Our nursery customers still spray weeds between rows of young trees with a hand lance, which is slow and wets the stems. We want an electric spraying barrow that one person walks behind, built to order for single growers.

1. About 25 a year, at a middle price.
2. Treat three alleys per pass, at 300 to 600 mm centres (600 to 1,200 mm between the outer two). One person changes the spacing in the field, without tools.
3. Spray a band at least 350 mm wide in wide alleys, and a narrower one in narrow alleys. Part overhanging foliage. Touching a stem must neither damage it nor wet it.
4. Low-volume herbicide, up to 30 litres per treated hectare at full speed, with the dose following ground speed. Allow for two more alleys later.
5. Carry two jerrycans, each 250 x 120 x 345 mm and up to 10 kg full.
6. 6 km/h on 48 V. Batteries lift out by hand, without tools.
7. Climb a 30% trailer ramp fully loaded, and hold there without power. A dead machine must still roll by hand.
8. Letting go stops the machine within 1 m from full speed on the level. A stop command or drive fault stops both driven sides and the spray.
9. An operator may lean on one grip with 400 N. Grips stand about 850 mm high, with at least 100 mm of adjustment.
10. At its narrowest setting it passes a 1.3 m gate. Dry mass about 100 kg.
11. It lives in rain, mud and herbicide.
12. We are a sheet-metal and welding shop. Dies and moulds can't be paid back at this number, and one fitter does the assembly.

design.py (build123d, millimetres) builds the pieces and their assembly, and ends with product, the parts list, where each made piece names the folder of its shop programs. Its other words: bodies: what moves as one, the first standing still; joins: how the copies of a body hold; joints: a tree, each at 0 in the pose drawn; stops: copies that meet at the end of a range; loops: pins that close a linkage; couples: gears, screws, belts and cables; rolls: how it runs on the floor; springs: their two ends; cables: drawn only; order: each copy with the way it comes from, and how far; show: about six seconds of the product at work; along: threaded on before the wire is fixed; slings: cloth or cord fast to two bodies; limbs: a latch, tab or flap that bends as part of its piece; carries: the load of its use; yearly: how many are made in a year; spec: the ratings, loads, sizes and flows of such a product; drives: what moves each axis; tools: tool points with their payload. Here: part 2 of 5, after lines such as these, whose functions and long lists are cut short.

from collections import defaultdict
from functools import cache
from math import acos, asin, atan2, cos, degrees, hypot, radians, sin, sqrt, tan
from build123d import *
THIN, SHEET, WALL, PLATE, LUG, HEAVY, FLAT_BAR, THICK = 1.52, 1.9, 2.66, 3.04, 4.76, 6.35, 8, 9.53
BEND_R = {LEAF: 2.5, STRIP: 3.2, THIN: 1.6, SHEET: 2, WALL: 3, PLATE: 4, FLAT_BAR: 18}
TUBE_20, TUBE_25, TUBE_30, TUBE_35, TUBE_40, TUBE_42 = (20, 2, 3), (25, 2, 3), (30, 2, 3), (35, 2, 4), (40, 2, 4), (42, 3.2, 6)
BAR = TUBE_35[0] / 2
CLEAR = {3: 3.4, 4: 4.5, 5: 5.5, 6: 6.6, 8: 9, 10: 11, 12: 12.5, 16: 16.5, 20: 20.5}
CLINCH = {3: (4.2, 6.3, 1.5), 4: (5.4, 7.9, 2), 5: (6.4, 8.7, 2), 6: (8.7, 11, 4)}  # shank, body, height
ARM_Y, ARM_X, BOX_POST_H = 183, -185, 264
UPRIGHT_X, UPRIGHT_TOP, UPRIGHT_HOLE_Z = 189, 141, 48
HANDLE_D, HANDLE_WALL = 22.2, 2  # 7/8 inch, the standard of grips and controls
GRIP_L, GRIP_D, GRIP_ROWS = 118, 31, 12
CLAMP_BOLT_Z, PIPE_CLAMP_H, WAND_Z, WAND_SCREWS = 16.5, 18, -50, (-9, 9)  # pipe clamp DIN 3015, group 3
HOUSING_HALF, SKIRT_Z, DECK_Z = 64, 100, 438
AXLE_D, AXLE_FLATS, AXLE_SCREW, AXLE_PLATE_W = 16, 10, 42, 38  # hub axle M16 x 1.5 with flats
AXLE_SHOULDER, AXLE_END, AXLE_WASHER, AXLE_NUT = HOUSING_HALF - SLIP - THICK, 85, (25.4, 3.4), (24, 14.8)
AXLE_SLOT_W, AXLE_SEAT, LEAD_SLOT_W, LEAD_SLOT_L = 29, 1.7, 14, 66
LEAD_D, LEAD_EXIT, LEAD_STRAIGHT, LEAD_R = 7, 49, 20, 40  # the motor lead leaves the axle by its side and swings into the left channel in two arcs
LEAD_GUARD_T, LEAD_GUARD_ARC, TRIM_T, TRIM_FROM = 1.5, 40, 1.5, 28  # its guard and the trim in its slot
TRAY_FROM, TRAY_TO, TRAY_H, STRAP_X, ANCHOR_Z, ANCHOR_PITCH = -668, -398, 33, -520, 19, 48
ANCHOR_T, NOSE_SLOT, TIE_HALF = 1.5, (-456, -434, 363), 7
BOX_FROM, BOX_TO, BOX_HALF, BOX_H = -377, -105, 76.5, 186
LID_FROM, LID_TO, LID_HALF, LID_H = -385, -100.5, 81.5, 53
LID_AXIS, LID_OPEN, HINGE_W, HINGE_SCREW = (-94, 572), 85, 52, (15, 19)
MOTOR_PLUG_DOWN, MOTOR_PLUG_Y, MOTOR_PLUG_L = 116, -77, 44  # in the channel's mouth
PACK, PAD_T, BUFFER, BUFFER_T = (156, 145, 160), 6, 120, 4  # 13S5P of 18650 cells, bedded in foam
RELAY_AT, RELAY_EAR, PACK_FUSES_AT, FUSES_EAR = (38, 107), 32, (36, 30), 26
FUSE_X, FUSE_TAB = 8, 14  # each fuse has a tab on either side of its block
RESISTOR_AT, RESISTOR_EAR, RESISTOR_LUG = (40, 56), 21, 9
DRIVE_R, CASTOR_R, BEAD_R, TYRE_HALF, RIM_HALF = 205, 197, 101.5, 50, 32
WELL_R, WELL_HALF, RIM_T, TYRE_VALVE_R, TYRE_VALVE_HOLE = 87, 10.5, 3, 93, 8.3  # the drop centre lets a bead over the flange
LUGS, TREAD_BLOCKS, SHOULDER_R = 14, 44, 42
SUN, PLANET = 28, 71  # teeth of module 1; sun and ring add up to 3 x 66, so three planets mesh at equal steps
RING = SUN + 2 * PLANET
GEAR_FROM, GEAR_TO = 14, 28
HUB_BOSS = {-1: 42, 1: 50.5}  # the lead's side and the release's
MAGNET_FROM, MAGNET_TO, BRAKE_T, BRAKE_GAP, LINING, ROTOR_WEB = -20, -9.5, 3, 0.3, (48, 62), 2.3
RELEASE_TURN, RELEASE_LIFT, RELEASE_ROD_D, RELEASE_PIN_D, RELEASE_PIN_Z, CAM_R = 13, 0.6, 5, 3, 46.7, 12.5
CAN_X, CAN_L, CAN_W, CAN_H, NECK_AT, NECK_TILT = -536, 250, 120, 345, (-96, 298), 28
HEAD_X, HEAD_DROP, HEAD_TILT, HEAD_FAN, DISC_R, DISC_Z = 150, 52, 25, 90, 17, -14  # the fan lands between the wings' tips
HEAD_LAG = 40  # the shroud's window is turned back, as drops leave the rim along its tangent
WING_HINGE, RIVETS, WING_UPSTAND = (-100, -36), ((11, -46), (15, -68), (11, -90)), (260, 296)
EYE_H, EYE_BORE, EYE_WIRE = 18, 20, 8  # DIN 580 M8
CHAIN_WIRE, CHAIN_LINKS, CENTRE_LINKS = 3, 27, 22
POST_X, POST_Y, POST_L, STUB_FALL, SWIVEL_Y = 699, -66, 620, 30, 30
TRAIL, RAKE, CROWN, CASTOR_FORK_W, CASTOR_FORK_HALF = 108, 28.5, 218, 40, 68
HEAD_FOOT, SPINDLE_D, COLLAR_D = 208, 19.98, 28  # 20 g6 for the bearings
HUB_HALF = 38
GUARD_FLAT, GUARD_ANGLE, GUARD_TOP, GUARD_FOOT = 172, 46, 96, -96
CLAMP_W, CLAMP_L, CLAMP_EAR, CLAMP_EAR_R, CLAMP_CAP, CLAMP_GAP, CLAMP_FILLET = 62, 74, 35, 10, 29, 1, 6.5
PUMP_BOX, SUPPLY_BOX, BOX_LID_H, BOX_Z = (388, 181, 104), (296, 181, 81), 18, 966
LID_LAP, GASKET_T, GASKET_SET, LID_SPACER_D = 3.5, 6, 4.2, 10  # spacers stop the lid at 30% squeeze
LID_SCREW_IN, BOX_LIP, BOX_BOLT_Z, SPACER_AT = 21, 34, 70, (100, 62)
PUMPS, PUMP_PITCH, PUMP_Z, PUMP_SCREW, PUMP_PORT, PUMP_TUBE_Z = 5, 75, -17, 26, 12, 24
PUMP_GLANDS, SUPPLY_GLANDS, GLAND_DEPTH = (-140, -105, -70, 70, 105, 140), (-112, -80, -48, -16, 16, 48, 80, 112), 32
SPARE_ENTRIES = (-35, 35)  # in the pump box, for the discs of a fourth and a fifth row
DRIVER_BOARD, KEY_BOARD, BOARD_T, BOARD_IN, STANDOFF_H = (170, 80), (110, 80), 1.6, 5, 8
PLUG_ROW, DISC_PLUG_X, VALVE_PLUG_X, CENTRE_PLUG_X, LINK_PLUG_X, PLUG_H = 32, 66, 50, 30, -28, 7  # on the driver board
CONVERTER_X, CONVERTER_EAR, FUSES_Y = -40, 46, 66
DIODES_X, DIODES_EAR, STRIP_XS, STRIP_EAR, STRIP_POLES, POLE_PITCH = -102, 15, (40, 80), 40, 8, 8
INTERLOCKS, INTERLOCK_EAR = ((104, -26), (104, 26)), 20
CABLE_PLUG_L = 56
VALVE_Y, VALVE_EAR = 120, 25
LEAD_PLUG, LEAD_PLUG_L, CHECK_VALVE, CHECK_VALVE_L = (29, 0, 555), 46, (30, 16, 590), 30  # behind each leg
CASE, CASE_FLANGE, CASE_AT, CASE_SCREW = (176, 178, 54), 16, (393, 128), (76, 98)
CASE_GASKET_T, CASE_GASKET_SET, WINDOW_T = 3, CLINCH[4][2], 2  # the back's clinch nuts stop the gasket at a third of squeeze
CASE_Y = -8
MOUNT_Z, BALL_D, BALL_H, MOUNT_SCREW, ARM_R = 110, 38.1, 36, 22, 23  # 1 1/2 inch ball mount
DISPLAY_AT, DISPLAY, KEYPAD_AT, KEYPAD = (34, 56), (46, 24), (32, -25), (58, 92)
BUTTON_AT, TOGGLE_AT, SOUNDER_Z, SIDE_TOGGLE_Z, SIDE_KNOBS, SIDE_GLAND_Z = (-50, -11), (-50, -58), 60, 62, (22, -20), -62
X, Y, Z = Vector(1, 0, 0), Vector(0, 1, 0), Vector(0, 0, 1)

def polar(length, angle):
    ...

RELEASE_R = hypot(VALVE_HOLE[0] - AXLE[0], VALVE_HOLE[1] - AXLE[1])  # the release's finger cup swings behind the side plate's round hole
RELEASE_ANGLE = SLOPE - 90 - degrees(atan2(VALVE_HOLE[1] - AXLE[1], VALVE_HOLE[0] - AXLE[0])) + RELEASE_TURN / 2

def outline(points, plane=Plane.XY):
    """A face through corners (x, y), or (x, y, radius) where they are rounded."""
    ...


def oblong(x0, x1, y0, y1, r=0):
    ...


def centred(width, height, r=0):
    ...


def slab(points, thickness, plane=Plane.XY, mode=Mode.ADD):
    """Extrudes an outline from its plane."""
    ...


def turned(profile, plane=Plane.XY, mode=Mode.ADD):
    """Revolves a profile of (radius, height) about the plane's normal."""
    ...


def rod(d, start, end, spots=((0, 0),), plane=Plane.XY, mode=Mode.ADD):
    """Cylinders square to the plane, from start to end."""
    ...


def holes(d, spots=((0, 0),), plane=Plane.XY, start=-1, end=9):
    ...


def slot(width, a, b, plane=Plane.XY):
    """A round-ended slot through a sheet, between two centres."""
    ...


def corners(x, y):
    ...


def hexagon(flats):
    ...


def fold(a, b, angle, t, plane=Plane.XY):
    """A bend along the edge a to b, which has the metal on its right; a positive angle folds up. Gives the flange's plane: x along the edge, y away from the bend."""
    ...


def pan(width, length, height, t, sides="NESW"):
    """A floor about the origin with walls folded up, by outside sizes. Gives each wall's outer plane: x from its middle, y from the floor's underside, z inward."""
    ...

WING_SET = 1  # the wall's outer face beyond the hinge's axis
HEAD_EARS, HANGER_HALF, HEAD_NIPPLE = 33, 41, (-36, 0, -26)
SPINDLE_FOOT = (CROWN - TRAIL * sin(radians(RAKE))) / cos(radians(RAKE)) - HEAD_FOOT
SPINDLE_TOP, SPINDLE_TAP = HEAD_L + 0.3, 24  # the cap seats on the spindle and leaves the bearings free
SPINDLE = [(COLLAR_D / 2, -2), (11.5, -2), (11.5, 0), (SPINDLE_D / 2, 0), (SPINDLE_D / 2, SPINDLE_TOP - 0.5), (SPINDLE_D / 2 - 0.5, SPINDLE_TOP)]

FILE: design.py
@cache
def make_spindle():
    with BuildPart() as part:
        turned([(0, SPINDLE_FOOT - 15), (COLLAR_D / 2, SPINDLE_FOOT - 15), *SPINDLE, (0, SPINDLE_TOP)])
        split(bisect_by=Plane((0, 0, SPINDLE_FOOT), z_dir=(tan(radians(RAKE)), 0, 1)), keep=Keep.TOP)
        holes(8, start=SPINDLE_TOP - SPINDLE_TAP, end=SPINDLE_TOP)  # M8
    return part.part


@cache
def make_castor_fork():
    edge, half = FLAT_BAR + BEND_R[FLAT_BAR], CASTOR_FORK_W / 2
    flat, eye = CASTOR_FORK_HALF - edge, CROWN - edge
    with BuildPart() as part:
        slab(oblong(-half, half, -flat, flat), FLAT_BAR)
        for way in (-1, 1):
            blade = fold((-way * half, way * flat), (way * half, way * flat), 90, FLAT_BAR)
            slab(oblong(0, 2 * half, 0, eye + half), FLAT_BAR, blade)
            holes(CLEAR[12], [(half, eye)], blade)
    return part.part


@cache
def make_guard_half():
    tip = (CASTOR_FORK_HALF - 0.01 - BEND_R[SHEET] * (1 - cos(radians(GUARD_ANGLE)))) / sin(radians(GUARD_ANGLE))
    half = (GUARD_TOP - GUARD_FOOT) / 2
    with BuildPart() as part:
        slab(centred(2 * GUARD_FLAT, 2 * half), SHEET)
        for way in (-1, 1):
            slab(oblong(0, 2 * half, 0, tip), SHEET, fold((way * GUARD_FLAT, way * half), (way * GUARD_FLAT, -way * half), -GUARD_ANGLE, SHEET))
        holes(CLEAR[12])
    return part.part


def clamp_outline():
    """Across the clamp's screws: the tube runs along y, the ears stand out along x."""
    w, l, tip, r = CLAMP_W / 2, CLAMP_L / 2, CLAMP_EAR + CLAMP_EAR_R, CLAMP_EAR_R
    half = [(w, -l, 5), (w, -r - 5, CLAMP_FILLET), (tip, -r + 2, 7), (tip, r - 2, 7), (w, r + 5, CLAMP_FILLET), (w, l, 5)]
    return half + [(-x, -y, r) for x, y, r in half]


CLAMP_BED, CLAMP_BODY, COUNTERBORE, CLAMP_TAP = BAR - CLAMP_GAP, -POST_Y - 2 * CLAMP_GAP, (14.5, 7), 20  # as deep as the levers' collars are high
CLAMP_SCREWS, CLAMP_SLOT = [(-CLAMP_EAR, 0), (CLAMP_EAR, 0)], 2 * BAR + 0.6


@cache
def make_clamp_cap():
    with BuildPart() as part:
        slab(clamp_outline(), CLAMP_CAP)
        slab(centred(CLAMP_SLOT, 2 * CLAMP_L), CLAMP_BED, mode=Mode.SUBTRACT)
        holes(CLEAR[8], CLAMP_SCREWS, end=CLAMP_CAP)
        holes(COUNTERBORE[0], CLAMP_SCREWS, start=CLAMP_CAP - COUNTERBORE[1], end=CLAMP_CAP)
        holes(COUNTERBORE[0], start=CLAMP_CAP - 1, end=CLAMP_CAP)
    return part.part


@cache
def make_clamp_body():
    with BuildPart() as part:
        for half in (Plane.XY, Plane((0, 0, 0), Y, -Z)):
            slab(clamp_outline(), CLAMP_BODY / 2, half)
            slab(centred(CLAMP_SLOT, 2 * CLAMP_L), CLAMP_BED, half.offset(CLAMP_BODY / 2 - CLAMP_BED), Mode.SUBTRACT)
            holes(8, CLAMP_SCREWS, half, CLAMP_BODY / 2 - CLAMP_TAP, CLAMP_BODY / 2)  # M8
    return part.part


# ---------------------------------------------------------------- boxes, controller and boards


def lid_screws(size):
    return corners(size[0] / 2 - LID_SCREW_IN, size[1] / 2 - LID_SCREW_IN)


def board_screws(size):
    between_plugs = [(PUMP_PITCH / 6, way * (PLUG_ROW - 1)) for way in (-1, 1)] if size == DRIVER_BOARD else []
    return corners(size[0] / 2 - BOARD_IN, size[1] / 2 - BOARD_IN) + between_plugs


def enclosure(size, glands):
    """Back, top and bottom of a box on its back, y up; the glands point down."""
    walls = pan(*size, THIN, "NS")
    holes(CLEAR[16], [(-x, GLAND_DEPTH) for x in glands], walls["S"])


@cache
def make_box_end(size):
    """Welded in all round and ground flush; its lip takes two of the lid's screws."""
    r, edge = BEND_R[THIN], THIN + BEND_R[THIN]
    half, top, wide = size[1] / 2 - THIN, size[2] - edge, BOX_LIP - edge
    span = 2 * half
    with BuildPart() as part:
        slab([(-half, THIN, r), (half, THIN, r), (half, top), (-half, top)], THIN)
        lip = fold((-half, top), (half, top), 90, THIN)
        slab([(0, 0), (span, 0), (span, wide), (span - 34, wide, 3), (span - 50, 12, 5), (50, 12, 5), (34, wide, 3), (0, wide)], THIN, lip)
        holes(CLINCH[6][0], [(half + way * (size[1] / 2 - LID_SCREW_IN), LID_SCREW_IN - edge) for way in (-1, 1)], lip)
    return part.part


BOX_STUDS, STUD_L = corners(ARM_Y, BOX_BOLT_Z) + corners(*SPACER_AT), 38


@cache
def make_pump_box():
    with BuildPart() as part:
        enclosure(PUMP_BOX, PUMP_GLANDS + SPARE_ENTRIES)
        holes(6, BOX_STUDS)
        holes(CLINCH[3][0], board_screws(DRIVER_BOARD))
    return part.part


SUPPLY_SCREWS = [(x, way * ear) for x, ear in ((CONVERTER_X, CONVERTER_EAR), (DIODES_X, DIODES_EAR), *((x, STRIP_EAR) for x in STRIP_XS)) for way in (-1, 1)] + [(way * FUSES_EAR, FUSES_Y) for way in (-1, 1)]
SUPPLY_SCREWS += [(x, y + way * INTERLOCK_EAR) for x, y in INTERLOCKS for way in (-1, 1)]


@cache
def make_supply_box():
    with BuildPart() as part:
        enclosure(SUPPLY_BOX, SUPPLY_GLANDS)
        holes(CLINCH[4][0], SUPPLY_SCREWS)
        holes(CLEAR[6], corners(*SPACER_AT))
    return part.part


PUMP_SPOTS = [((k - (PUMPS - 1) / 2) * PUMP_PITCH, PUMP_Z) for k in range(PUMPS)]
PUMP_PLUGS = [(x / 3, PLUG_ROW) for x, _ in PUMP_SPOTS]


@cache
def make_box_lid(size):
    with BuildPart() as part:
        pan(size[0] + 2 * LID_LAP, size[1] + 2 * LID_LAP, BOX_LID_H, THIN)
        holes(CLEAR[6], lid_screws(size))
        if size == PUMP_BOX:
            holes(38, PUMP_SPOTS)
            holes(CLEAR[4], [(x, y + way * PUMP_SCREW) for x, y in PUMP_SPOTS for way in (-1, 1)])
    return part.part


@cache
def make_lid_gasket(size):
    """Drawn free; the box's rim sinks into it. The pump box's is a whole sheet that also closes round the motors."""
    with BuildPart() as part:
        slab(centred(size[0] + 0.6, size[1] + 0.6, 1), GASKET_T)
        holes(LID_SPACER_D - 0.4, lid_screws(size))  # 4% under, so that the spacers stay in the lid
        if size == PUMP_BOX:
            holes(36, PUMP_SPOTS)
            holes(9, [(x, y + way * PUMP_SCREW) for x, y in PUMP_SPOTS for way in (-1, 1)])
        else:
            slab(centred(size[0] - 2 * BOX_LIP, size[1] - 24, 6), GASKET_T, mode=Mode.SUBTRACT)
    return part.part


CASE_SIDE = 28


@cache
def make_controller_case():
    """Face, top and bottom with their flanges. On its face, y up, so that x is to the left as the operator sees it."""
    width, height, depth = CASE[0] - 2 * THIN, *CASE[1:]
    edge, flat = THIN + BEND_R[THIN], CASE_FLANGE - BEND_R[THIN]
    with BuildPart() as part:
        for wall in pan(width, height, depth - edge, THIN, "NS").values():
            slab([(0, 0), (width, 0), (width, flat, 4), (0, flat, 4)], THIN, fold((-width / 2, depth - edge), (width / 2, depth - edge), -90, THIN, wall))
        holes(CLEAR[4], corners(*CASE_SCREW), start=depth - 3, end=depth + 1)
        slab([(u - DISPLAY_AT[0], v + DISPLAY_AT[1], r) for u, v, r in centred(*DISPLAY, 1.5)], THIN, mode=Mode.SUBTRACT)
        slot(8, (-KEYPAD_AT[0] - 10, KEYPAD_AT[1]), (-KEYPAD_AT[0] + 10, KEYPAD_AT[1]))  # the keypad's tail
        holes(CLEAR[16], [(-BUTTON_AT[0], BUTTON_AT[1])])
        holes(CLEAR[12], [(-TOGGLE_AT[0], TOGGLE_AT[1])])
    return part.part


@cache
def make_controller_side(side):
    """Welded over the case's end; x up, y back from the face. Its feet close the flanges' bends."""
    half, depth = CASE[1] / 2, CASE[2]
    top = [(half, 0, THIN + BEND_R[THIN]), (half, depth - 4, 1), (half + 4, depth - 4, 1), (half + 4, depth, 0)]
    with BuildPart() as part:
        slab(top + [(-u, v, r) for u, v, r in reversed(top)], THIN)
        holes(CLEAR[16], [(SIDE_GLAND_Z if side > 0 else SOUNDER_Z, CASE_SIDE)])
        if side > 0:
            holes(CLEAR[12], [(z, CASE_SIDE) for z in (SIDE_TOGGLE_Z, *SIDE_KNOBS)])
    return part.part


@cache
def make_display_window():
    with BuildPart() as part:
        slab(centred(DISPLAY[0] + 14, DISPLAY[1] + 14, 3), WINDOW_T)
    return part.part


@cache
def make_controller_back():
    with BuildPart() as part:
        slab(centred(CASE[0], CASE[1] + 2 * CASE_FLANGE, 5), THIN)
        holes(CLINCH[4][0], corners(*CASE_SCREW))
        holes(CLINCH[3][0], board_screws(KEY_BOARD))
    return part.part


@cache
def make_controller_gasket():
    with BuildPart() as part:
        slab(centred(CASE[0], CASE[1] + 2 * CASE_FLANGE, 5), CASE_GASKET_T)
        slab(centred(CASE[0] - 20, CASE[1] - 20, 5), CASE_GASKET_T, mode=Mode.SUBTRACT)
        holes(10, corners(*CASE_SCREW))
    return part.part


@cache
def make_controller_plate():
    with BuildPart() as part:
        slab(centred(CASE[0], CASE[1] + 2 * CASE_FLANGE, 5), LUG)
        for low, high in ((-88, -34), (34, 88)):
            slab(oblong(-68, 68, low, high, 8), LUG, mode=Mode.SUBTRACT)
        holes(CLEAR[4], corners(*CASE_SCREW))
        holes(5, [(0, -MOUNT_SCREW), (0, MOUNT_SCREW)])  # for clinch studs
    return part.part


@cache
def make_board(size):
    with BuildPart() as part:
        slab(centred(*size), BOARD_T)
        holes(3.2, board_screws(size))
    return part.part


# ---------------------------------------------------------------- bought: geared hub motor, its inside


RELEASE_PINS = MAGNET_TO + BRAKE_T + RELEASE_PIN_D / 2, RELEASE_PIN_Z


@cache
def make_hub_axle():
    half = RELEASE_PIN_D / 2 + 0.1
    with BuildPart() as part:
        rod(AXLE_D, -AXLE_END, AXLE_END)
        slab(centred(AXLE_FLATS, 20), 2 * AXLE_END, Plane.XY.offset(-AXLE_END), Mode.INTERSECT)
        rod(17, -AXLE_SHOULDER, AXLE_SHOULDER)
        holes(LEAD_D, start=-LEAD_EXIT, end=MAGNET_FROM)  # the cores are potted in the bore; the lead leaves by the side, inboard of plate and nut
        holes(LEAD_D, [(0, -LEAD_EXIT)], Plane.XZ, -LEAD_D / 2, 9)
        holes(RELEASE_ROD_D + 0.1, start=MAGNET_TO, end=AXLE_SHOULDER - 2)  # drilled from the end, and plugged
        for z in RELEASE_PINS:
            slab(oblong(-half, half, z - half, z + half + RELEASE_LIFT, half), 20, Plane.XZ.offset(-10), Mode.SUBTRACT)
    return part.part


@cache
def make_lead_guard():
    """Moulded onto axle and lead. Its disc stands 2 off the turning hub, and its snout turns the lead away from it."""
    r = LEAD_D / 2 + LEAD_GUARD_T
    with BuildPart() as part:
        turned([(8.5, -LEAD_EXIT - r), (14, -LEAD_EXIT - r), (14, r - LEAD_GUARD_T - LEAD_EXIT), (26, r - LEAD_GUARD_T - LEAD_EXIT), (26, r - LEAD_EXIT), (8.5, r - LEAD_EXIT)])
        for d, start, mode in ((2 * r, 10, Mode.ADD), (LEAD_D + 0.2, 0, Mode.SUBTRACT)):
            rod(d, start, LEAD_STRAIGHT, [(0, -LEAD_EXIT)], Plane.XZ, mode)
            revolve(Face(Wire.make_circle(d / 2, Plane((0, -LEAD_STRAIGHT, -LEAD_EXIT), X, -Y))), Axis((0, -LEAD_STRAIGHT, -LEAD_EXIT - LEAD_R), X), LEAD_GUARD_ARC, mode=mode)
    return part.part


@cache
def make_hub_stator():
    web = MAGNET_FROM - 4
    with BuildPart() as part:
        turned([(8.5, web - 1), (16, web - 1), (16, web), (38, web), (38, -31), (64, -31), (64, -7), (38, -7), (38, MAGNET_FROM), (16, MAGNET_FROM), (16, MAGNET_TO - 0.5), (8.5, MAGNET_TO - 0.5)])
        with BuildSketch(Plane.XY.offset(-31)):
            with PolarLocations(55, 18):
                Rectangle(22, 4)
        extrude(amount=24, mode=Mode.SUBTRACT)
    return part.part


@cache
def make_hub_winding():
    with BuildPart() as part:
        turned([(43, -31), (43, -35, 2), (60, -35, 2), (60, -31)])
    return part.part


@cache
def make_hall_board():
    with BuildPart() as part:
        turned(oblong(26, 37, MAGNET_FROM - 4 - BOARD_T, MAGNET_FROM - 4))
    return part.part


@cache
def make_brake_magnet():
    """Its coil draws the plate off the rotor's web; without current, its springs press the plate on with 365 N."""
    with BuildPart() as part:
        turned(oblong(17, 37.5, MAGNET_FROM, MAGNET_TO))
    return part.part


@cache
def make_brake_plate():
    """Dished over the winding, drawn released. Its lining bears at a radius of 55: 8 N m at a friction of 0.4."""
    (inner, outer), lining, floor = LINING, ROTOR_WEB - BRAKE_GAP, MAGNET_TO + BRAKE_T
    with BuildPart() as part:
        turned([(8.6, MAGNET_TO), (37, MAGNET_TO), (37, lining - 3.5), (outer, lining - 3.5), (outer, lining), (inner, lining), (inner, lining - 1.5), (35, lining - 1.5), (35, floor), (8.6, floor)])
    return part.part


@cache
def make_release_rod():
    """Slides in the axle; one cross pin rides in the lever's cam, the other pushes the brake plate off."""
    with BuildPart() as part:
        rod(RELEASE_ROD_D, RELEASE_PINS[0] - 2.5, RELEASE_PINS[1] + 3)
        rod(RELEASE_PIN_D, -10.8, 10.8, [(0, z) for z in RELEASE_PINS], Plane.XZ)
    return part.part


@cache
def make_release_lever():
    """Drawn down, in its detent for driving. Lifted by a finger with 30 N, the two ramps in its sleeve push the rod in, and their lands keep it there."""
    foot, top, pin = HUB_BOSS[1] - 5.8, AXLE_SHOULDER - 0.1, RELEASE_PIN_Z + RELEASE_PIN_D / 2
    arm = Plane.XY.rotated((0, 0, RELEASE_ANGLE)).offset(HUB_BOSS[1] + 0.8)
    with BuildPart() as part:
        rod(2 * CAM_R, foot, top)
        rod(32, 0, 2.4, plane=arm)
        slab([(0, -11), (RELEASE_R, -6), (RELEASE_R, 6), (0, 11)], 2.4, arm)
        rod(23, 0, 10.5, [(RELEASE_R, 0)], arm)
        holes(20, [(RELEASE_R, 0)], arm, 1.5, 11)
        holes(17.1, start=foot, end=top)
        for way in (-1, 1):
            slab([(-1.5, foot), (3.9, foot), (3.9, pin), (1.8, pin), (0.4, pin + RELEASE_LIFT), (-1.5, pin + RELEASE_LIFT)], 11, Plane((0, 0, 0), -way * X, way * Y), Mode.SUBTRACT)
    return part.part


@cache
def make_hub_rotor():
    """The magnet cup and the sun gear, on two bearings 6903."""
    with BuildPart() as part:
        turned([(64.5, -33), (73, -33), (73, ROTOR_WEB + 4, 2), (19, ROTOR_WEB + 4), (19, 13), (SUN / 2, 13), (SUN / 2, GEAR_TO), (9, GEAR_TO), (9, 11.5), (15, 11.5), (15, -3), (19, -3),
                (19, ROTOR_WEB), (69, ROTOR_WEB), (69, -5), (64.5, -5)])
    return part.part


@cache
def make_hub_planet():
    with BuildPart() as part:
        turned(oblong(5.02, PLANET / 2 - 0.1, GEAR_FROM, GEAR_TO))
    return part.part


PLANET_SPOTS = [polar((SUN + PLANET) / 2, 120 * k) for k in range(3)]


@cache
def make_hub_carrier():
    with BuildPart() as part:
        turned(oblong(8.5, 58, GEAR_TO + 0.2, GEAR_TO + 6))
        rod(10, GEAR_FROM - 0.2, GEAR_TO + 1, PLANET_SPOTS)
        rod(16, GEAR_FROM - 1.5, GEAR_FROM - 0.2, PLANET_SPOTS)
    return part.part


@cache
def make_hub_ring_gear():
    with BuildPart() as part:
        turned(oblong(RING / 2, 89, GEAR_FROM, GEAR_TO))
    return part.part


def rim():
    """The rim's band from one flange to the other, with its drop centre and the valve's hole."""
    seat, well = BEAD_R - RIM_T, WELL_HALF + RIM_T
    half = [(WELL_R - RIM_T, -well), (seat, -well), (seat, -RIM_HALF - RIM_T), (BEAD_R + 12, -RIM_HALF - RIM_T, 1.4), (BEAD_R + 12, -RIM_HALF, 1.4), (BEAD_R, -RIM_HALF), (BEAD_R, -WELL_HALF, 2), (WELL_R, -WELL_HALF, 1)]
    turned(half + [(u, -v, *r) for u, v, *r in reversed(half)])
    holes(TYRE_VALVE_HOLE, [(TYRE_VALVE_R, 0)], start=-well, end=-WELL_HALF)


HUB_SEALS = {-1: (8.5, 15), 1: (CAM_R, 16)}  # one runs on the axle, the other on the release's sleeve


def hub_side(way, r):
    """A side of the shell, with the seats of its bearing 6003 and lip seal."""
    boss, seat = HUB_BOSS[way], HUB_SEALS[way][1]
    profile = ((r, 35), (r, 41, 2), (40, 41 + (boss - 41) / 3), (24, boss), (seat, boss), (seat, boss - 6), (17.5, boss - 6), (17.5, boss - 16), (23, boss - 16), (28, 38), (r - 5, 37), (r - 5, 35))
    return [(u, way * v, *radius) for u, v, *radius in profile]


@cache
def make_hub_shell():
    with BuildPart() as part:
        rim()
        turned(oblong(89, BEAD_R - RIM_T, WELL_HALF + RIM_T, RIM_HALF + RIM_T))
        turned(oblong(WELL_R - RIM_T, WELL_R, -RIM_HALF - RIM_T, -WELL_HALF - RIM_T))
        turned(hub_side(-1, WELL_R))
    return part.part


@cache
def make_hub_cover():
    with BuildPart() as part:
        turned(hub_side(1, 94))
        rod(8, 40, 45, [polar(86, 60 * k) for k in range(6)])
    return part.part


@cache
def make_hub_seal(way):
    lip, seat = HUB_SEALS[way][0] - 0.4, HUB_SEALS[way][1]
    with BuildPart() as part:
        turned([(lip, 0), (seat, 0), (seat, 6), (lip, 6), (lip, 5), (seat - 2, 4), (seat - 2, 2), (lip, 1)])
    return part.part


@cache
def make_tyre_valve():
    """From the wall of the rim's well, along the axle."""
    with BuildPart() as part:
        turned([(1.5, -2), (5, -2, 1), (5, 0), (4.5, 0), (4.5, RIM_T + 4), (3.8, RIM_T + 12), (3.8, 27), (4.5, 27), (4.5, 37, 1.5), (0, 37), (0, 26), (1.5, 26)])
    return part.part


BEAD_GRIP = 0.6  # the free bead is smaller than its seat


def casing(crown):
    """A tyre's hollow casing, out to that radius."""
    outside = [(BEAD_R - BEAD_GRIP, RIM_HALF), (BEAD_R + 13, RIM_HALF), (132, TYRE_HALF, 25), (crown, TYRE_HALF, SHOULDER_R)]
    inside = [(BEAD_R - BEAD_GRIP - 1, RIM_HALF - 7), (BEAD_R + 15, RIM_HALF - 7), (136, TYRE_HALF - 8), (crown - 32, TYRE_HALF - 9), (crown - 9, 16)]
    for side, mode in ((outside, Mode.ADD), (inside, Mode.SUBTRACT)):
        turned(side + [(u, -v, *r) for u, v, *r in reversed(side)], mode=mode)


@cache
def make_drive_tyre():
    lug = [(DRIVE_R - 17, -4), (DRIVE_R - 0.3, -4), (DRIVE_R - 0.3, 26), (DRIVE_R - 15, 56), (DRIVE_R - 46, 56), (DRIVE_R - 34, 42), (DRIVE_R - 21, 24)]
    with BuildPart() as part:
        casing(DRIVE_R - 14)
        for way in (-1, 1):
            bar = Plane((0, -14, 0), X, (0, cos(radians(38)), -way * sin(radians(38))))
            with PolarLocations(0, LUGS, 8 + way * 90 / LUGS):
                add(Solid.extrude(outline([(u, -way * v) for u, v in lug], bar), bar.z_dir * 13))
    return part.part


@cache
def make_castor_tyre():
    with BuildPart() as part:
        casing(CASTOR_R)
        for way in (-1, 1):
            turned(oblong(146, 150, *sorted((way * (TYRE_HALF - 1), way * (TYRE_HALF + 1)))))  # kerb rib
        for z in (-21, -7, 7, 21):
            turned(oblong(CASTOR_R - 3 - z * z / 200, CASTOR_R + 1, z - 1.5, z + 1.5), mode=Mode.SUBTRACT)
        for way in (-1, 1):
            notch = outline([(CASTOR_R - 8, way * 25), (CASTOR_R + 2, way * 25), (CASTOR_R - 20, way * 52), (CASTOR_R - 20, way * 39)], Plane.XZ.offset(-2))
            with PolarLocations(0, TREAD_BLOCKS):
                add(Solid.extrude(notch, (0, -4, 0)), mode=Mode.SUBTRACT)
    return part.part

@cache
def make_castor_rim():
    """Two pressed discs on a hub tube with the seats of two bearings 6201."""
    half = [(14, HUB_HALF - 10), (15.99, HUB_HALF - 10), (15.99, HUB_HALF), (19, HUB_HALF), (19, 22), (45, 16, 10), (62, 2, 8), (WELL_R - 1, 2)]
    with BuildPart() as part:
        rim()
        turned(half + [(u, -v, *r) for u, v, *r in reversed(half)])
    return part.part


@cache
def make_castor_sleeve():
    with BuildPart() as part:
        turned(oblong(6.1, 8, 10 - HUB_HALF, HUB_HALF - 10))
    return part.part


# ---------------------------------------------------------------- bought: power


@cache
def make_battery_pack():
    with BuildPart() as part:
        slab(centred(PACK[0], PACK[1], 8), PACK[2])
        chamfer(part.edges().group_by(Axis.Z)[0], 3)
        slab(oblong(-45, 25, PACK[2] - 1, PACK[2] + 18, 5), 16, Plane.XZ.offset(-8))
        slab(oblong(-37, 17, PACK[2], PACK[2] + 12, 3), 16, Plane.XZ.offset(-8), Mode.SUBTRACT)
        slab(oblong(46, 66, -40, -18, 2), 16, Plane.XY.offset(PACK[2]))  # keyed socket XT90
    return part.part


@cache
def make_finned_case(size, ear):
    """A potted unit on its back, with fins and two screw ears along y."""
    height, width, length = size
    with BuildPart() as part:
        slab(centred(width, length, 3), height)
        slab(centred(20, 2 * ear + 12, 5), 2.5)
        for k in range(-2, 3):
            slab(oblong(k * width / 6 - 2.5, k * width / 6 + 2.5, -length, length), 6, Plane.XY.offset(height - 6), Mode.SUBTRACT)
        holes(CLEAR[4], [(0, -ear), (0, ear)])
    return part.part


@cache
def make_relay():
    with BuildPart() as part:
        slab(centred(18, 2 * RELAY_EAR + 12, 5), 2.5)
        slab(centred(40, 44, 5), 40)
        rod(6, 40, 48, [(-11, 0), (11, 0)])
        holes(CLEAR[4], [(0, -RELAY_EAR), (0, RELAY_EAR)])
    return part.part


@cache
def make_resistor():
    with BuildPart() as part:
        slab(centred(2 * RESISTOR_EAR + 10, 16, 4), 2.5)
        slab(centred(28, 14, 2), 12)
        rod(3, 12, 15, [(-RESISTOR_LUG, 0), (RESISTOR_LUG, 0)])
        holes(CLEAR[4], [(-RESISTOR_EAR, 0), (RESISTOR_EAR, 0)])
    return part.part


@cache
def make_interlock_relay():
    with BuildPart() as part:
        slab(centred(14, 2 * INTERLOCK_EAR + 10, 4), 2.5)
        slab(centred(20, 29, 2), 26)
        rod(3, 26, 30, [(x, y) for x in (-5, 5) for y in (-9, 0, 9)])
        holes(CLEAR[4], [(0, -INTERLOCK_EAR), (0, INTERLOCK_EAR)])
    return part.part


@cache
def make_fuse_block():
    with BuildPart() as part:
        slab(centred(2 * FUSES_EAR + 12, 16, 5), 2.5)
        slab(centred(36, 26, 2), 20)
        for x in (-FUSE_X, FUSE_X):
            slab(oblong(x - 3, x + 3, -9, 9), 12, Plane.XY.offset(20))
        holes(CLEAR[4], [(-FUSES_EAR, 0), (FUSES_EAR, 0)])
    return part.part


@cache
def make_lid_hinge(moving):
    """About its pin along z; x out of the box, y up."""
    (way, face), half = (1, LID_TO) if moving else (-1, BOX_TO), HINGE_W / 2
    knuckles = [(-15.4, -5.4), (5.4, 15.4)] if moving else [(-half, -15.6), (-5.2, 5.2), (15.6, half)]
    back = face - LID_AXIS[0]
    with BuildPart() as part:
        slab(oblong(back, back + 6, *sorted((way * 7.5, way * 29)), 1), HINGE_W, Plane.XY.offset(-half))
        for start, end in knuckles:
            rod(13, start, end)
            slab([(0, 0), (back + 0.5, way * 5), (back + 0.5, way * 10), (back + 6, way * 10), (2, way * 5)], end - start, Plane.XY.offset(start))
        if moving:
            holes(5.1, start=-half, end=half)
        else:
            rod(5, -half, half)
            lug = [Vector(LID_TO - LID_AXIS[0] + 6 + u, v).rotate(Axis.Z, -LID_OPEN) for u, v in ((0, 3), (0, 15), (5, 15))]
            slab([*((p.X, p.Y) for p in lug), (back + 5, -22), (back + 5, -3)], knuckles[1][1] - knuckles[1][0], Plane.XY.offset(knuckles[1][0]))  # stops the lid short of the cables on the leg
        holes(CLEAR[5], [(way * HINGE_SCREW[1], z) for z in (-HINGE_SCREW[0], HINGE_SCREW[0])], Plane.YZ, back - 1, back + 7)
    return part.part


PANEL_THREAD = 8


@cache
def make_panel_unit(thread, head, behind=0, bore=0, flats=0):
    """A switch, socket or gland that sits on z = 0 and is held from behind by a lock nut."""
    with BuildPart() as part:
        turned([(0, -PANEL_THREAD), (thread / 2, -PANEL_THREAD), (thread / 2, 0), *head, (0, head[-1][1])])
        if flats:
            slab(hexagon(flats), 3.5)
        if behind:
            rod(thread - 3, -behind, 1 - PANEL_THREAD)
        if bore:
            holes(bore, start=-PANEL_THREAD, end=50)
    return part.part


GLAND = ((7.6, 0), (7.6, 5.5), (10.6, 5.5), (10.6, 19), (7.6, 25))
CONDUIT_GLAND = ((14, 0), (14, 4), (12, 5), (12, 22), (13, 23), (13, 30))
MUSHROOM = ((11, 0), (11, 3), (8, 4), (8, 16), (13, 18), (13, 28, 3), (6, 29))
BUTTON = ((10, 0), (10, 5), (7, 5), (7, 8, 1), (3, 8.5))
SOUNDER = ((16, 0), (16, 9, 2), (11, 9), (11, 7), (4, 7))
TOGGLE = ((8.5, 0), (8.5, 5), (5, 8), (3, 14), (3.5, 26, 1), (1, 27))
KNOB = ((9, 0), (9, 3), (7.5, 3), (7, 14, 1), (3, 14))
BLANK = ((10, 0), (10, 3), (9, 4))


@cache
def make_motor_plug():
    with BuildPart() as part:
        turned([(0, 0), (4.5, 0), (6.5, 7), (6.5, MOTOR_PLUG_L - 7), (4.5, MOTOR_PLUG_L), (0, MOTOR_PLUG_L)])
    return part.part


@cache
def make_lead_trim():
    """Rubber edging round the lead's slot, from the axle up the slope along x."""
    def band(half, start, thickness, mode=Mode.ADD):
        slab([(TRIM_FROM, -half), (LEAD_SLOT_L + half, -half, half), (LEAD_SLOT_L + half, half, half), (TRIM_FROM, half)], thickness, Plane.XY.offset(start), mode)

    with BuildPart() as part:
        band(LEAD_SLOT_W / 2, 0, WALL)
        for start in (-TRIM_T, WALL):
            band(LEAD_SLOT_W / 2 + 4, start, TRIM_T)
        band(LEAD_SLOT_W / 2 - TRIM_T, -TRIM_T, WALL + 2 * TRIM_T, Mode.SUBTRACT)
    return part.part


@cache
def make_lead_tie():
    """Through the channel's two holes and round the motor lead; y points out of the channel's face."""
    half, deep = TIE_HALF - 1, SHEET + LEAD_D + 0.2
    with BuildPart() as part:
        slab([(-half - 1, 1, 1), (-half - 1, -deep - 1, half), (half + 1, -deep - 1, half), (half + 1, 1, 1)], 2.5, Plane.XY.offset(-1.25))
        slab(oblong(half - 2, half + 3, 0, 4, 0.5), 4.5, Plane.XY.offset(-2.25))
        slab([(-half, 0), (-half, -deep, half - 1), (half, -deep, half - 1), (half, 0)], 2.5, Plane.XY.offset(-1.25), Mode.SUBTRACT)
    return part.part


@cache
def make_cable_plug():
    """Plug and socket, with the coupling ring done up."""
    half = [(5.5, 0), (8, 3), (9, 16), (9, 21), (11.5, 22)]
    with BuildPart() as part:
        turned([(0, 0), *half, *((r, CABLE_PLUG_L - z) for r, z in reversed(half)), (0, CABLE_PLUG_L)])
    return part.part


@cache
def make_diode_module():
    """Package SOT-227."""
    with BuildPart() as part:
        slab(centred(25, 38, 5), 2.5)
        slab(centred(25, 20, 2), 9)
        rod(7, 9, 12, corners(6.5, 5))
        holes(CLEAR[4], [(0, -DIODES_EAR), (0, DIODES_EAR)])
    return part.part


POLES = [(k - (STRIP_POLES - 1) / 2) * POLE_PITCH for k in range(STRIP_POLES)]


@cache
def make_terminal_strip():
    with BuildPart() as part:
        slab(centred(22, 2 * STRIP_EAR + 10, 2), 2.5)
        slab(centred(22, STRIP_POLES * POLE_PITCH + 2), 14)
        for y in POLES:
            slab(oblong(-11, 11, y - 3.3, y + 3.3), 6, Plane.XY.offset(9), Mode.SUBTRACT)
        holes(CLEAR[4], [(0, -STRIP_EAR), (0, STRIP_EAR)])
    return part.part


# ---------------------------------------------------------------- bought: liquid

CAN_ROWS = ((255, 0, CAN_L, CAN_W), (280, 0, CAN_L - 8, CAN_W - 6), (300, 1, CAN_L - 36, CAN_W - 28), (322, 6, CAN_L - 76, 58), (CAN_H, 12, 132, 28))  # z, x, length, width
CAN_GRIP, NECK_L, CAN_PANEL = (304, 327), 32, (90, 160)
NECK = Plane((NECK_AT[0], 0, NECK_AT[1]), z_dir=(-sin(radians(NECK_TILT)), 0, cos(radians(NECK_TILT))), x_dir=Y)


def can_rows(rows, wall):
    return [outline([(u + x, v, r) for u, v, r in centred(length - 2 * wall, width - 2 * wall, min(25, width / 2 - 2) - wall)], Plane.XY.offset(z)) for z, x, length, width in rows]


@cache
def make_can():
    # Blown, 1.5 thick and with a hollow handle, it holds 8.5 L; its wall and top are drawn thick
    shoulder = CAN_ROWS[0][0]
    with BuildPart() as part:
        slab(centred(CAN_L, CAN_W, 25), shoulder)
        fillet(part.edges().group_by(Axis.Z)[0], 10)
        loft(can_rows(CAN_ROWS, 0))
        rod(40, -12, NECK_L, plane=NECK)  # neck DIN 45
        slab(centred(CAN_L - 8, CAN_W - 8, 21), shoulder - 5, Plane.XY.offset(5), Mode.SUBTRACT)
        loft(can_rows(CAN_ROWS[:2], 4), mode=Mode.SUBTRACT)
        holes(34, plane=NECK, start=-34, end=NECK_L)
        slab(oblong(-16, 60, *CAN_GRIP, 8), CAN_W, Plane.XZ.offset(-CAN_W / 2), Mode.SUBTRACT)
        with BuildSketch(*(Plane.XZ.shift_origin((0, 0, 122)).offset(way * CAN_W / 2) for way in (-1, 1))):  # stiffening grooves
            RectangleRounded(*CAN_PANEL, 6)
            RectangleRounded(CAN_PANEL[0] - 12, CAN_PANEL[1] - 12, 2, mode=Mode.SUBTRACT)
            for u, v in corners(1, 1):
                with Locations((u * (CAN_PANEL[0] / 2 + 9), v * (CAN_PANEL[1] / 2 + 9))):
                    SlotOverall(42, 6, rotation=45 * u * v)
        extrude(amount=1.5, both=True, mode=Mode.SUBTRACT)
    return part.part


@cache
def make_can_cap():
    with BuildPart() as part:
        turned([(20, 8), (24, 8), (24, 28, 3), (4, 28), (4, 24), (20, 24)])
        rod(4, 9, 25, [polar(24, 30 * k) for k in range(12)])
    return part.part


@cache
def make_suction_elbow():
    with BuildPart() as part:
        rod(8, -24, 30)
        slab(hexagon(14), 6, Plane.XY.offset(28))
        rod(12, 34, 46)
        rod(10, 0, 16, [(0, 39.5)], Plane((0, 0, 0), -X, Y))
        holes(5, start=-25, end=43)
        holes(4, [(0, 39.5)], Plane((0, 0, 0), -X, Y), 0, 17)
    return part.part


STRAINER_L, STRAINER_DOWN = 36, 324


@cache
def make_strainer():
    with BuildPart() as part:
        turned([(0, 0), (11, 0, 2), (11, 24, 2), (4, 26), (4, STRAINER_L), (2.5, STRAINER_L), (2.5, 22), (0, 22)])
    return part.part


STRAP_W, STRAP_T, RING_Z = 25, 1.5, 44


@cache
def make_strap():
    """Over the can and through its handle, seen along the can; each end is sewn round its anchor's ring."""
    out = HOUSING_HALF + 4
    half = [(out, RING_Z + 2), (CAN_W / 2, 235), (CAN_W / 2, 266), (CAN_W / 2 - 2, 280), (CAN_W / 2 - 7, 292), (CAN_W / 2 - 16.5, CAN_GRIP[0])]
    inner = half + [(-y, z) for y, z in reversed(half)]
    outer = [(y + STRAP_T * (1 if y > 0 else -1), z + STRAP_T * (z > 285)) for y, z in reversed(inner)]
    band = Plane.YZ.offset(-STRAP_W / 2)
    with BuildPart() as part:
        slab(inner + outer, STRAP_W, band)
        for y in (-out, out):
            rod(8, 4.5, STRAP_W - 4.5, [(y, RING_Z)], band)
            holes(4, [(y, RING_Z)], band, 0, STRAP_W)
        slab([(69, 262), (79, 264, 6), (92, 225, 20), (88, 185), (86.5, 185), (90.5, 225, 19), (78, 262, 4), (69, 260.5), (61, 260.5), (61, 262)], STRAP_W - 4, band.offset(2))
    return part.part


@cache
def make_strap_buckle():
    face = CAN_W / 2 + STRAP_T
    with BuildPart() as part:
        slab(oblong(face, face + 10, 236, 260.5, 2), STRAP_W + 6, Plane.YZ.offset(-STRAP_W / 2 - 3))
    return part.part


@cache
def make_strap_anchor():
    """On the tray's side, y up."""
    rise = RING_Z - ANCHOR_Z + THIN
    with BuildPart() as part:
        with BuildLine(Plane.XY.offset(4)) as ring:
            FilletPolyline((-14, 0), (14, 0), (14, rise), (-14, rise), radius=5, close=True)
        with BuildSketch(Plane.YZ):
            with Locations((0, 4)):
                Circle(2)
        sweep(path=ring.line)
        slab(centred(ANCHOR_PITCH + 18, 16, 7), ANCHOR_T)
        slab(oblong(-4, 4, 0, 7.5, 2), 14, Plane.YZ.offset(-7))
        holes(CLEAR[5], [(-ANCHOR_PITCH / 2, 0), (ANCHOR_PITCH / 2, 0)], end=ANCHOR_T)
    return part.part


PUMP_SIZE, PUMP_BASE, PUMP_DEPTH, TRACK_R, PUMP_FOOT, PUMP_MOTOR_L = (66, 68), 14, 42, 25, -48, 73
TAIL_FROM, TAIL_R, TAIL_BEND, TAIL_L = -40, 25, 60, 30  # the tube's outlet leg curves out over the row of tees
TAIL_WAY = Vector(0, *polar(1, 180 - TAIL_BEND))
TAIL_KNEE = Vector(PUMP_PORT, TAIL_FROM - TAIL_R * sin(radians(TAIL_BEND)), PUMP_TUBE_Z + TAIL_R * (1 - cos(radians(TAIL_BEND))))
TAIL_END = TAIL_KNEE + TAIL_WAY * TAIL_L


@cache
def make_pump_body():
    with BuildPart() as part:
        slab(centred(*PUMP_SIZE, 2), PUMP_BASE)
        slab(oblong(-30, 30, -12, 31, 3), 20, Plane.XY.offset(PUMP_BASE))
        slab([(-TRACK_R, -13), (TRACK_R, -13), (TRACK_R, TRACK_R, TRACK_R), (-TRACK_R, TRACK_R, TRACK_R)], 21, Plane.XY.offset(PUMP_BASE), Mode.SUBTRACT)
        rod(6, -PUMP_SIZE[0] / 2 - 1, PUMP_SIZE[0] / 2 + 1, [(-8, PUMP_BASE / 2)], Plane.YZ)  # the heads of its two side screws
        holes(6.1, end=PUMP_BASE)
        holes(4, [(0, -PUMP_SCREW), (0, PUMP_SCREW)], end=10)
    return part.part


@cache
def make_pump_motor():
    """Gearbox, motor and the cap of its Hall encoder."""
    with BuildPart() as part:
        turned([(3.03, 0), (18.5, 0), (18.5, -24), (17, -24), (17, -62), (15, -62), (15, -PUMP_MOTOR_L, 2), (0, -PUMP_MOTOR_L), (0, -12.1), (3.03, -12.1)])
    return part.part


@cache
def make_pump_rotor():
    with BuildPart() as part:
        rod(6, -12, 33)
        for z in (PUMP_BASE + 0.5, 31):
            slab([(*polar(32, 90 + 120 * k), 9) for k in range(3)], 2.5, Plane.XY.offset(z))
        rod(14, PUMP_BASE + 3, 31, [polar(TRACK_R - 9.8, 90 + 120 * k) for k in range(3)])
    return part.part


@cache
def make_pump_tube():
    r, z = TRACK_R - 3, PUMP_TUBE_Z
    inlet = [(-PUMP_PORT, -31, z), (-(PUMP_PORT + r) / 2, -19, z), (-r, -7, z)]
    outlet = [(-x, y, z) for x, y, z in reversed(inlet)]
    with BuildPart() as part:
        with BuildLine() as path:
            last = Line((-PUMP_PORT, PUMP_FOOT, z), inlet[0])
            for end in inlet[1:]:
                last = TangentArc(last @ 1, end, tangent=last % 1)
            Line(inlet[-1], (-r, 0, z))
            ThreePointArc((-r, 0, z), (0, r, z), (r, 0, z))
            last = Line((r, 0, z), outlet[0])
            for end in outlet[1:]:
                last = TangentArc(last @ 1, end, tangent=last % 1)
            last = Line(outlet[-1], (PUMP_PORT, TAIL_FROM, z))
            TangentArc(last @ 1, TAIL_KNEE, tangent=-Y)
            Line(TAIL_KNEE, TAIL_END)
        with BuildSketch(Plane.XZ.offset(-PUMP_FOOT)):
            with Locations((-PUMP_PORT, z)):
                Circle(3)
                Circle(1.6, mode=Mode.SUBTRACT)
        sweep(path=path.line)
    return part.part


@cache
def make_pump_cover():
    with BuildPart() as part:
        slab(centred(*PUMP_SIZE, 2), PUMP_DEPTH - PUMP_BASE, Plane.XY.offset(PUMP_BASE))
        chamfer(part.edges().group_by(Axis.Z)[-1], 1.5)
        slab(centred(PUMP_SIZE[0] - 4, PUMP_SIZE[1] - 4), PUMP_DEPTH - PUMP_BASE - 2, Plane.XY.offset(PUMP_BASE), Mode.SUBTRACT)
        holes(6, [(-PUMP_PORT, PUMP_TUBE_Z), (PUMP_PORT, PUMP_TUBE_Z)], Plane.XZ, 30, 36)
    return part.part


TEE_DROP, TEE_HALF, UNION_L = 24, 22, 28
BARB = [(0, 11), (1.5, 11), (2.1, 7), (1.75, 7), (2.1, 3), (1.75, 3), (1.75, 0)]  # two ridges of 4.2 in the pump tube's bore of 3.2


@cache
def make_tee():
    """Its barb along z goes into the pump's tube; its run is along x."""
    run = Plane.YZ.shift_origin((0, 0, -TEE_DROP))
    with BuildPart() as part:
        turned([*BARB, (5.5, 0), (5.5, -8), (4.5, -9), (4.5, -TEE_DROP), (0, -TEE_DROP)])
        turned([(2.5, -TEE_HALF), (7.5, -TEE_HALF), (7.5, -13), (6, -12), (6, 12), (7.5, 13), (7.5, TEE_HALF), (2.5, TEE_HALF)], run)
        holes(5, plane=run, start=-TEE_HALF, end=TEE_HALF)
        holes(2.2, start=-TEE_DROP, end=12)
    return part.part


@cache
def make_union():
    """Its barb along z goes into the pump's tube; the hose is pushed into the other end."""
    with BuildPart() as part:
        turned([*BARB, (5.5, 0), (5.5, -9), (4.5, -10), (4.5, 12 - UNION_L), (5.5, 11 - UNION_L), (5.5, -UNION_L), (0, -UNION_L)])
        holes(2.2, start=-UNION_L, end=12)
        holes(6, start=-UNION_L, end=12 - UNION_L)
    return part.part


@cache
def make_blanking_plug():
    with BuildPart() as part:
        turned([(0, -12), (2.5, -12), (3.02, -11), (3.02, 0), (4.5, 0), (4.5, 6, 1), (0, 6)])
    return part.part


@cache
def make_check_valve():
    with BuildPart() as part:
        turned([(1.5, 0), (5.5, 0), (5.5, 7), (7, 8), (7, CHECK_VALVE_L - 8), (5.5, CHECK_VALVE_L - 7), (5.5, CHECK_VALVE_L), (1.5, CHECK_VALVE_L)])
    return part.part


@cache
def make_lead_plug():
    """Plug and socket, latched."""
    with BuildPart() as part:
        slab(centred(12, 15, 2), 30)
        slab(centred(9, 12, 2), LEAD_PLUG_L)
        slab(oblong(4, 8, -3, 3, 1), 16, Plane.XY.offset(22))
    return part.part


@cache
def make_valve():
    """Shut; its foot stands on two studs on the crossbar, and its ports are along x."""
    with BuildPart() as part:
        slab(centred(24, 2 * VALVE_EAR + 14, 6), 3)
        holes(CLEAR[5], [(0, -VALVE_EAR), (0, VALVE_EAR)], end=3)
        slab(centred(36, 34, 5), 36, Plane.XY.offset(3))
        slab(oblong(14, 40, -11, 11, 2), 14, Plane.XY.offset(27))
        rod(16, -30, 48, [(0, 20)], Plane.YZ)
        holes(6, [(0, 20)], Plane.YZ, -31, -2)
        holes(6, [(0, 20)], Plane.YZ, 2, 49)
    return part.part


@cache
def make_head_body():
    """On its bracket's shelf. The shroud lets a fan out toward +x and runs the rest back to its sump, where the feed nipple points to -x."""
    shroud = DISC_R + 9
    with BuildPart() as part:
        turned([(1.6, 0), (20, 0), (20, 44, 6), (0, 44), (0, 41), (12.2, 41), (12.2, 10), (1.6, 10)])
        turned([(1.6, 0), (5.5, 0), (5.5, -3), (shroud, -3), (shroud, -21), (4, -46), (0, -46), (0, -44), (3, -44), (shroud - 2, -20), (shroud - 2, -5), (1.6, -5)])
        slab([(0, 0), *(polar(2 * shroud, way * HEAD_FAN / 2 - HEAD_LAG) for way in (-1, 0, 1))], 10, Plane.XY.offset(DISC_Z - 5), Mode.SUBTRACT)
        for way in (-1, 1):
            slab(oblong(-6, 6, way * 15, way * (HEAD_EARS + 6), 5), 9)
        holes(4, [(0, -HEAD_EARS), (0, HEAD_EARS)], end=9)
        rod(7, HEAD_NIPPLE[0], -19, [(0, HEAD_NIPPLE[2])], Plane.YZ)
        holes(4, [(0, HEAD_NIPPLE[2])], Plane.YZ, HEAD_NIPPLE[0], -12)
    return part.part


@cache
def make_head_motor():
    with BuildPart() as part:
        turned([(1.53, 10), (12.2, 10), (12.2, 40), (0, 40), (0, 30.1), (1.53, 30.1)])
    return part.part


@cache
def make_head_disc():
    """Its cone dips into the sump and lifts the liquid to the rim."""
    with BuildPart() as part:
        turned([(0, 30), (1.5, 30), (1.5, -8), (4, -8), (4, DISC_Z + 1), (DISC_R, DISC_Z + 1), (DISC_R, DISC_Z), (8, -20), (2, -42), (0, -42)])
    return part.part


# ---------------------------------------------------------------- bought: fittings and controls


@cache
def make_wing_hinge(moving, side):
    """About its pin; the leaves lie inside the hood's side and the wing's wall."""
    way, (low, high) = 1 if moving else -1, WING_HINGE
    knuckles = [(low + 16.1, high - 16.1)] if moving else [(low, low + 16), (high - 16, high)]
    face, back = side * (WING_SET - THIN), side * (WING_SET - 3)
    with BuildPart() as part:
        slab(oblong(*sorted((way * 3.4, way * 22)), *sorted((face, back))), high - low, Plane.XY.offset(low))
        for start, end in knuckles:
            rod(6, start, end)
            slab(oblong(*sorted((0, way * 4)), *sorted((face, back))), end - start, Plane.XY.offset(start))
        if moving:
            holes(3, start=low, end=high)
        else:
            rod(3, low, high)
        holes(4.1, [(way * u, z) for u, z in RIVETS], Plane.XZ, -5, 5)
    return part.part


@cache
def make_eye_bolt():
    with BuildPart() as part:
        with Locations(Plane.XZ.shift_origin((0, 0, EYE_H))):
            Torus((EYE_BORE + EYE_WIRE) / 2, EYE_WIRE / 2)
        turned([(0, -13), (4, -13), (4, 0), (10, 0), (10, 2.5), (6, 6), (0, 6)])
    return part.part


@cache
def make_chain(span, links):
    """Long-link chain along x, with a wider quick link at each end; span is between the middles of the end wires."""
    lap = CHAIN_WIRE + 0.04
    pitch, rings = (span - lap) / links, []
    for k in range(links):
        r, plane = 6.5 if k in (0, links - 1) else 4.5, Plane.XZ if k % 2 else Plane.XY
        with BuildPart() as link:
            with BuildSketch(Plane.YZ.offset((k + 0.5) * pitch)):
                with Locations((0, r) if k % 2 else (r, 0)):
                    Circle(CHAIN_WIRE / 2)
            sweep(path=outline(oblong(k * pitch, (k + 1) * pitch + lap, -r, r, r), plane).outer_wire())
        rings += link.part.solids()
    return Compound(rings)


@cache
def make_cabinet_key():
    """Hangs from the top of its bow."""
    with BuildPart() as part:
        with BuildSketch(Plane.XZ):
            with Locations((0, -11)):
                Ellipse(21, 14)
                Ellipse(16.5, 9.5, mode=Mode.SUBTRACT)
        extrude(amount=2, both=True)
        turned([(0, -22), (3, -22), (4, -30), (4, -66), (2.5, -68), (0, -68)])
        slab(hexagon(4), 7, Plane.XY.offset(-74))
    return part.part


@cache
def make_wing_knob():
    with BuildPart() as part:
        turned([*shank(5, 10), (6, 0), (6, 4), (12, 5), (12, 14, 2), (0, 14)])
    return part.part


LEVER_STUD, SPINE_LEVER_STUD = 20, 40


@cache
def make_clamp_lever(stud=LEVER_STUD):
    """From the tip of its M8 stud along z; the handle points along x."""
    with BuildPart() as part:
        turned([(0, 0), (3.4, 0), (4, 0.6), (4, stud), (6.5, stud), (6.5, stud + 7), (9.5, stud + 8), (9, stud + 32, 3), (0, stud + 32)])
        loft([outline(centred(w, h, 3), Plane((x, 0, stud + 24 + x * tan(radians(20))), Y, X)) for x, w, h in ((2, 15, 14), (68, 11, 8))])
        turned(oblong(4, 4.8, stud + 30, stud + 33), mode=Mode.SUBTRACT)  # the screw that keeps the handle on
        slab(hexagon(4), 4, Plane.XY.offset(stud + 29), Mode.SUBTRACT)
    return part.part


@cache
def make_grip():
    """From the handlebar's end, x pointing away from it."""
    r, bore = GRIP_D / 2, HANDLE_D / 2 - 0.35
    with BuildPart() as part:
        turned([(bore, -GRIP_L), (r, -GRIP_L, 1.5), (r, -9), (r + 0.7, -7), (r + 0.7, 4, 4), (0, 4), (0, 0), (bore, 0)], Plane.YZ)
        for row in range(GRIP_ROWS):
            with BuildSketch(Plane.XY.rotated((360 * row / GRIP_ROWS, 0, 0)).offset(r - 0.8)):
                with Locations((-GRIP_L / 2 - 6 * (row % 2), 0)):
                    with GridLocations(12, 0, 8, 1):
                        Ellipse(4.5, 2.4)
            extrude(amount=1, mode=Mode.SUBTRACT)
    return part.part


@cache
def make_throttle():
    with BuildPart() as part:
        turned(oblong(HANDLE_D / 2, 20, -12, 12, 1), Plane.YZ)
        slab([(-12, 14), (12, 14), (6, 30), (-12, 30)], 28, Plane.XZ.offset(-14))
        slab([(-10, -17), (-44, -26, 3), (-44, -16, 3), (-14, -8)], 14, Plane.YZ.offset(-2))  # thumb lever
        holes(4, start=-22, end=0)
    return part.part


@cache
def make_throttle_display():
    with BuildPart() as part:
        slab([(-52, 30, 3), (6, 30), (9.6, 20.4), (13, 21), (8, 40, 5), (-52, 39, 4)], 32, Plane.XZ.offset(-16))
        slab(oblong(-44, -10, -10, 10, 3), 3, Plane.XY.offset(38.6), Mode.SUBTRACT)
    return part.part


@cache
def make_direction_switch():
    with BuildPart() as part:
        slab(oblong(-21, 24, -21, 22, 9), 24, Plane.YZ.offset(-12))
        holes(HANDLE_D, plane=Plane.YZ, start=-13, end=13)
        holes(4, start=-22, end=0)
    return part.part


@cache
def make_switch_cover():
    with BuildPart() as part:
        slab([(-12, 22), (24, 22, 9), (24, 0), (27, 0), (27, 27, 10), (-2, 27), (-12, 24)], 24, Plane.YZ.offset(-12))
    return part.part


@cache
def make_switch_button():
    with BuildPart() as part:
        slab([(-12, 24), (-4, 26.4), (-4, 30, 1), (-12, 29, 1)], 14, Plane.YZ.offset(-7))
    return part.part


@cache
def make_pipe_clamp():
    """One half, on the +y side of the tube."""
    with BuildPart() as part:
        slab(oblong(0.5, PIPE_CLAMP_H, -25, 25, 2), 30, Plane.YZ.offset(-15))
        holes(HANDLE_D, plane=Plane.YZ, start=-16, end=16)
        holes(CLEAR[6], [(0, -CLAMP_BOLT_Z), (0, CLAMP_BOLT_Z)], Plane.XZ, -20, 0)
    return part.part


@cache
def make_wand_switch():
    with BuildPart() as part:
        slab(oblong(-52, 34, WAND_Z - 14, WAND_Z + 16, 3), 30, Plane.XZ.offset(PIPE_CLAMP_H - 30))
        turned([(0, 34), (8, 34), (8, 42), (4, 48), (1.8, 48), (1.8, 92), (0, 92)], Plane.YZ.shift_origin((0, 0, WAND_Z)))
        holes(4, [(x, WAND_Z) for x in WAND_SCREWS], Plane.XZ, PIPE_CLAMP_H - 10, PIPE_CLAMP_H)
    return part.part


@cache
def make_wand_tip():
    with BuildPart() as part:
        turned([(0, 92), (3, 92), (3, 148, 2.5), (0, 148)], Plane.YZ.shift_origin((0, 0, WAND_Z)))
    return part.part


MOUNT_FOOT, MOUNT_RISE, KNOB_SCREW_L = UPRIGHT_X + TUBE_25[0] / 2, CASE_AT[1] - MOUNT_Z, 45
MOUNT_ARM = Vector(CASE_AT[0] - MOUNT_FOOT - 2 * BALL_H, CASE_Y, MOUNT_RISE)


@cache
def make_ball_base():
    with BuildPart() as part:
        turned([(0, 0), (31, 0), (31, 5, 1.5), (13, 5), (8, 10), (8, BALL_H), (0, BALL_H)])
        with Locations((0, 0, BALL_H)):
            Sphere(BALL_D / 2)
        holes(CLEAR[5], [(-MOUNT_SCREW, 0), (MOUNT_SCREW, 0)])
    return part.part


@cache
def make_ball_arm():
    """Slit into both sockets; the knob's screw draws it shut on the two balls."""
    span = MOUNT_ARM.length
    with BuildPart() as part:
        turned([(0, -10), (ARM_R - 3, -10, 1), (ARM_R, 8, 15), (ARM_R - 4, span / 2 - 20, 60), (ARM_R - 4, span / 2 + 20, 60), (ARM_R, span - 8, 15), (ARM_R - 3, span + 10, 1), (0, span + 10)])
        rod(20, -ARM_R, ARM_R, [(0, span / 2)], Plane.XZ)
        slab(oblong(-30, 30, -12, span + 12), 2, Plane.XZ.offset(-1), Mode.SUBTRACT)
        slab(oblong(4 - ARM_R, 7 - ARM_R, span / 2 - 10, span / 2 + 10), 4, Plane.XZ.offset(-2))
        holes(CLEAR[8], [(0, span / 2)], Plane.XZ, -ARM_R, 0)
        holes(8, [(0, span / 2)], Plane.XZ, 0, ARM_R)
        slab([(u, v + span / 2) for u, v in hexagon(HEX[8][0])], 3, Plane.XZ.offset(ARM_R - 3), Mode.SUBTRACT)  # over its captive nut
        with Locations((0, 0, 0), (0, 0, span)):
            Sphere(BALL_D / 2, mode=Mode.SUBTRACT)
    return part.part


@cache
def make_ball_knob():
    with BuildPart() as part:
        rod(8, -KNOB_SCREW_L, 0)
        rod(18, 0, 12)
        slab(centred(60, 12, 5), 14, Plane.XY.offset(10))
    return part.part


@cache
def make_keys():
    with BuildPart() as part:
        slab(centred(KEYPAD[0] - 8, KEYPAD[1] - 8, 4), 1, Plane.XY.offset(1.5))
        rod(13, 2.5, 4.5, [(16 * u, 20 * (v - 1.5)) for u in (-1, 0, 1) for v in range(4)])
    return part.part


@cache
def make_keypad():
    with BuildPart() as part:
        slab(centred(*KEYPAD, 6), 3.2)
        slab(centred(KEYPAD[0] - 8, KEYPAD[1] - 8, 4), 1, Plane.XY.offset(1.5), Mode.SUBTRACT)
        holes(13, [(16 * u, 20 * (v - 1.5)) for u in (-1, 0, 1) for v in range(4)], start=2.5)
    return part.part


@cache
def make_display():
    with BuildPart() as part:
        slab(centred(DISPLAY[0] + 12, DISPLAY[1] + 10, 1), 7)
    return part.part


@cache
def make_antenna():
    with BuildPart() as part:
        slab(centred(40, 74, 4), 22)
        chamfer(part.edges().group_by(Axis.Z)[-1], 2)
    return part.part


@cache
def make_cable_tie(side, r, bundle=0):
    """Round a square tube along z, and round cables of that thickness on its +x face."""
    half = side / 2
    with BuildPart() as part:
        slab(oblong(-half - 1.3, half + bundle + 1.3, -half - 1.3, half + 1.3, r + 1.3), 5)
        slab(oblong(half + bundle + 1, half + bundle + 6, -4, 4), 5)
        slab(oblong(-half, half + bundle, -half, half, r), 5, mode=Mode.SUBTRACT)
    return part.part
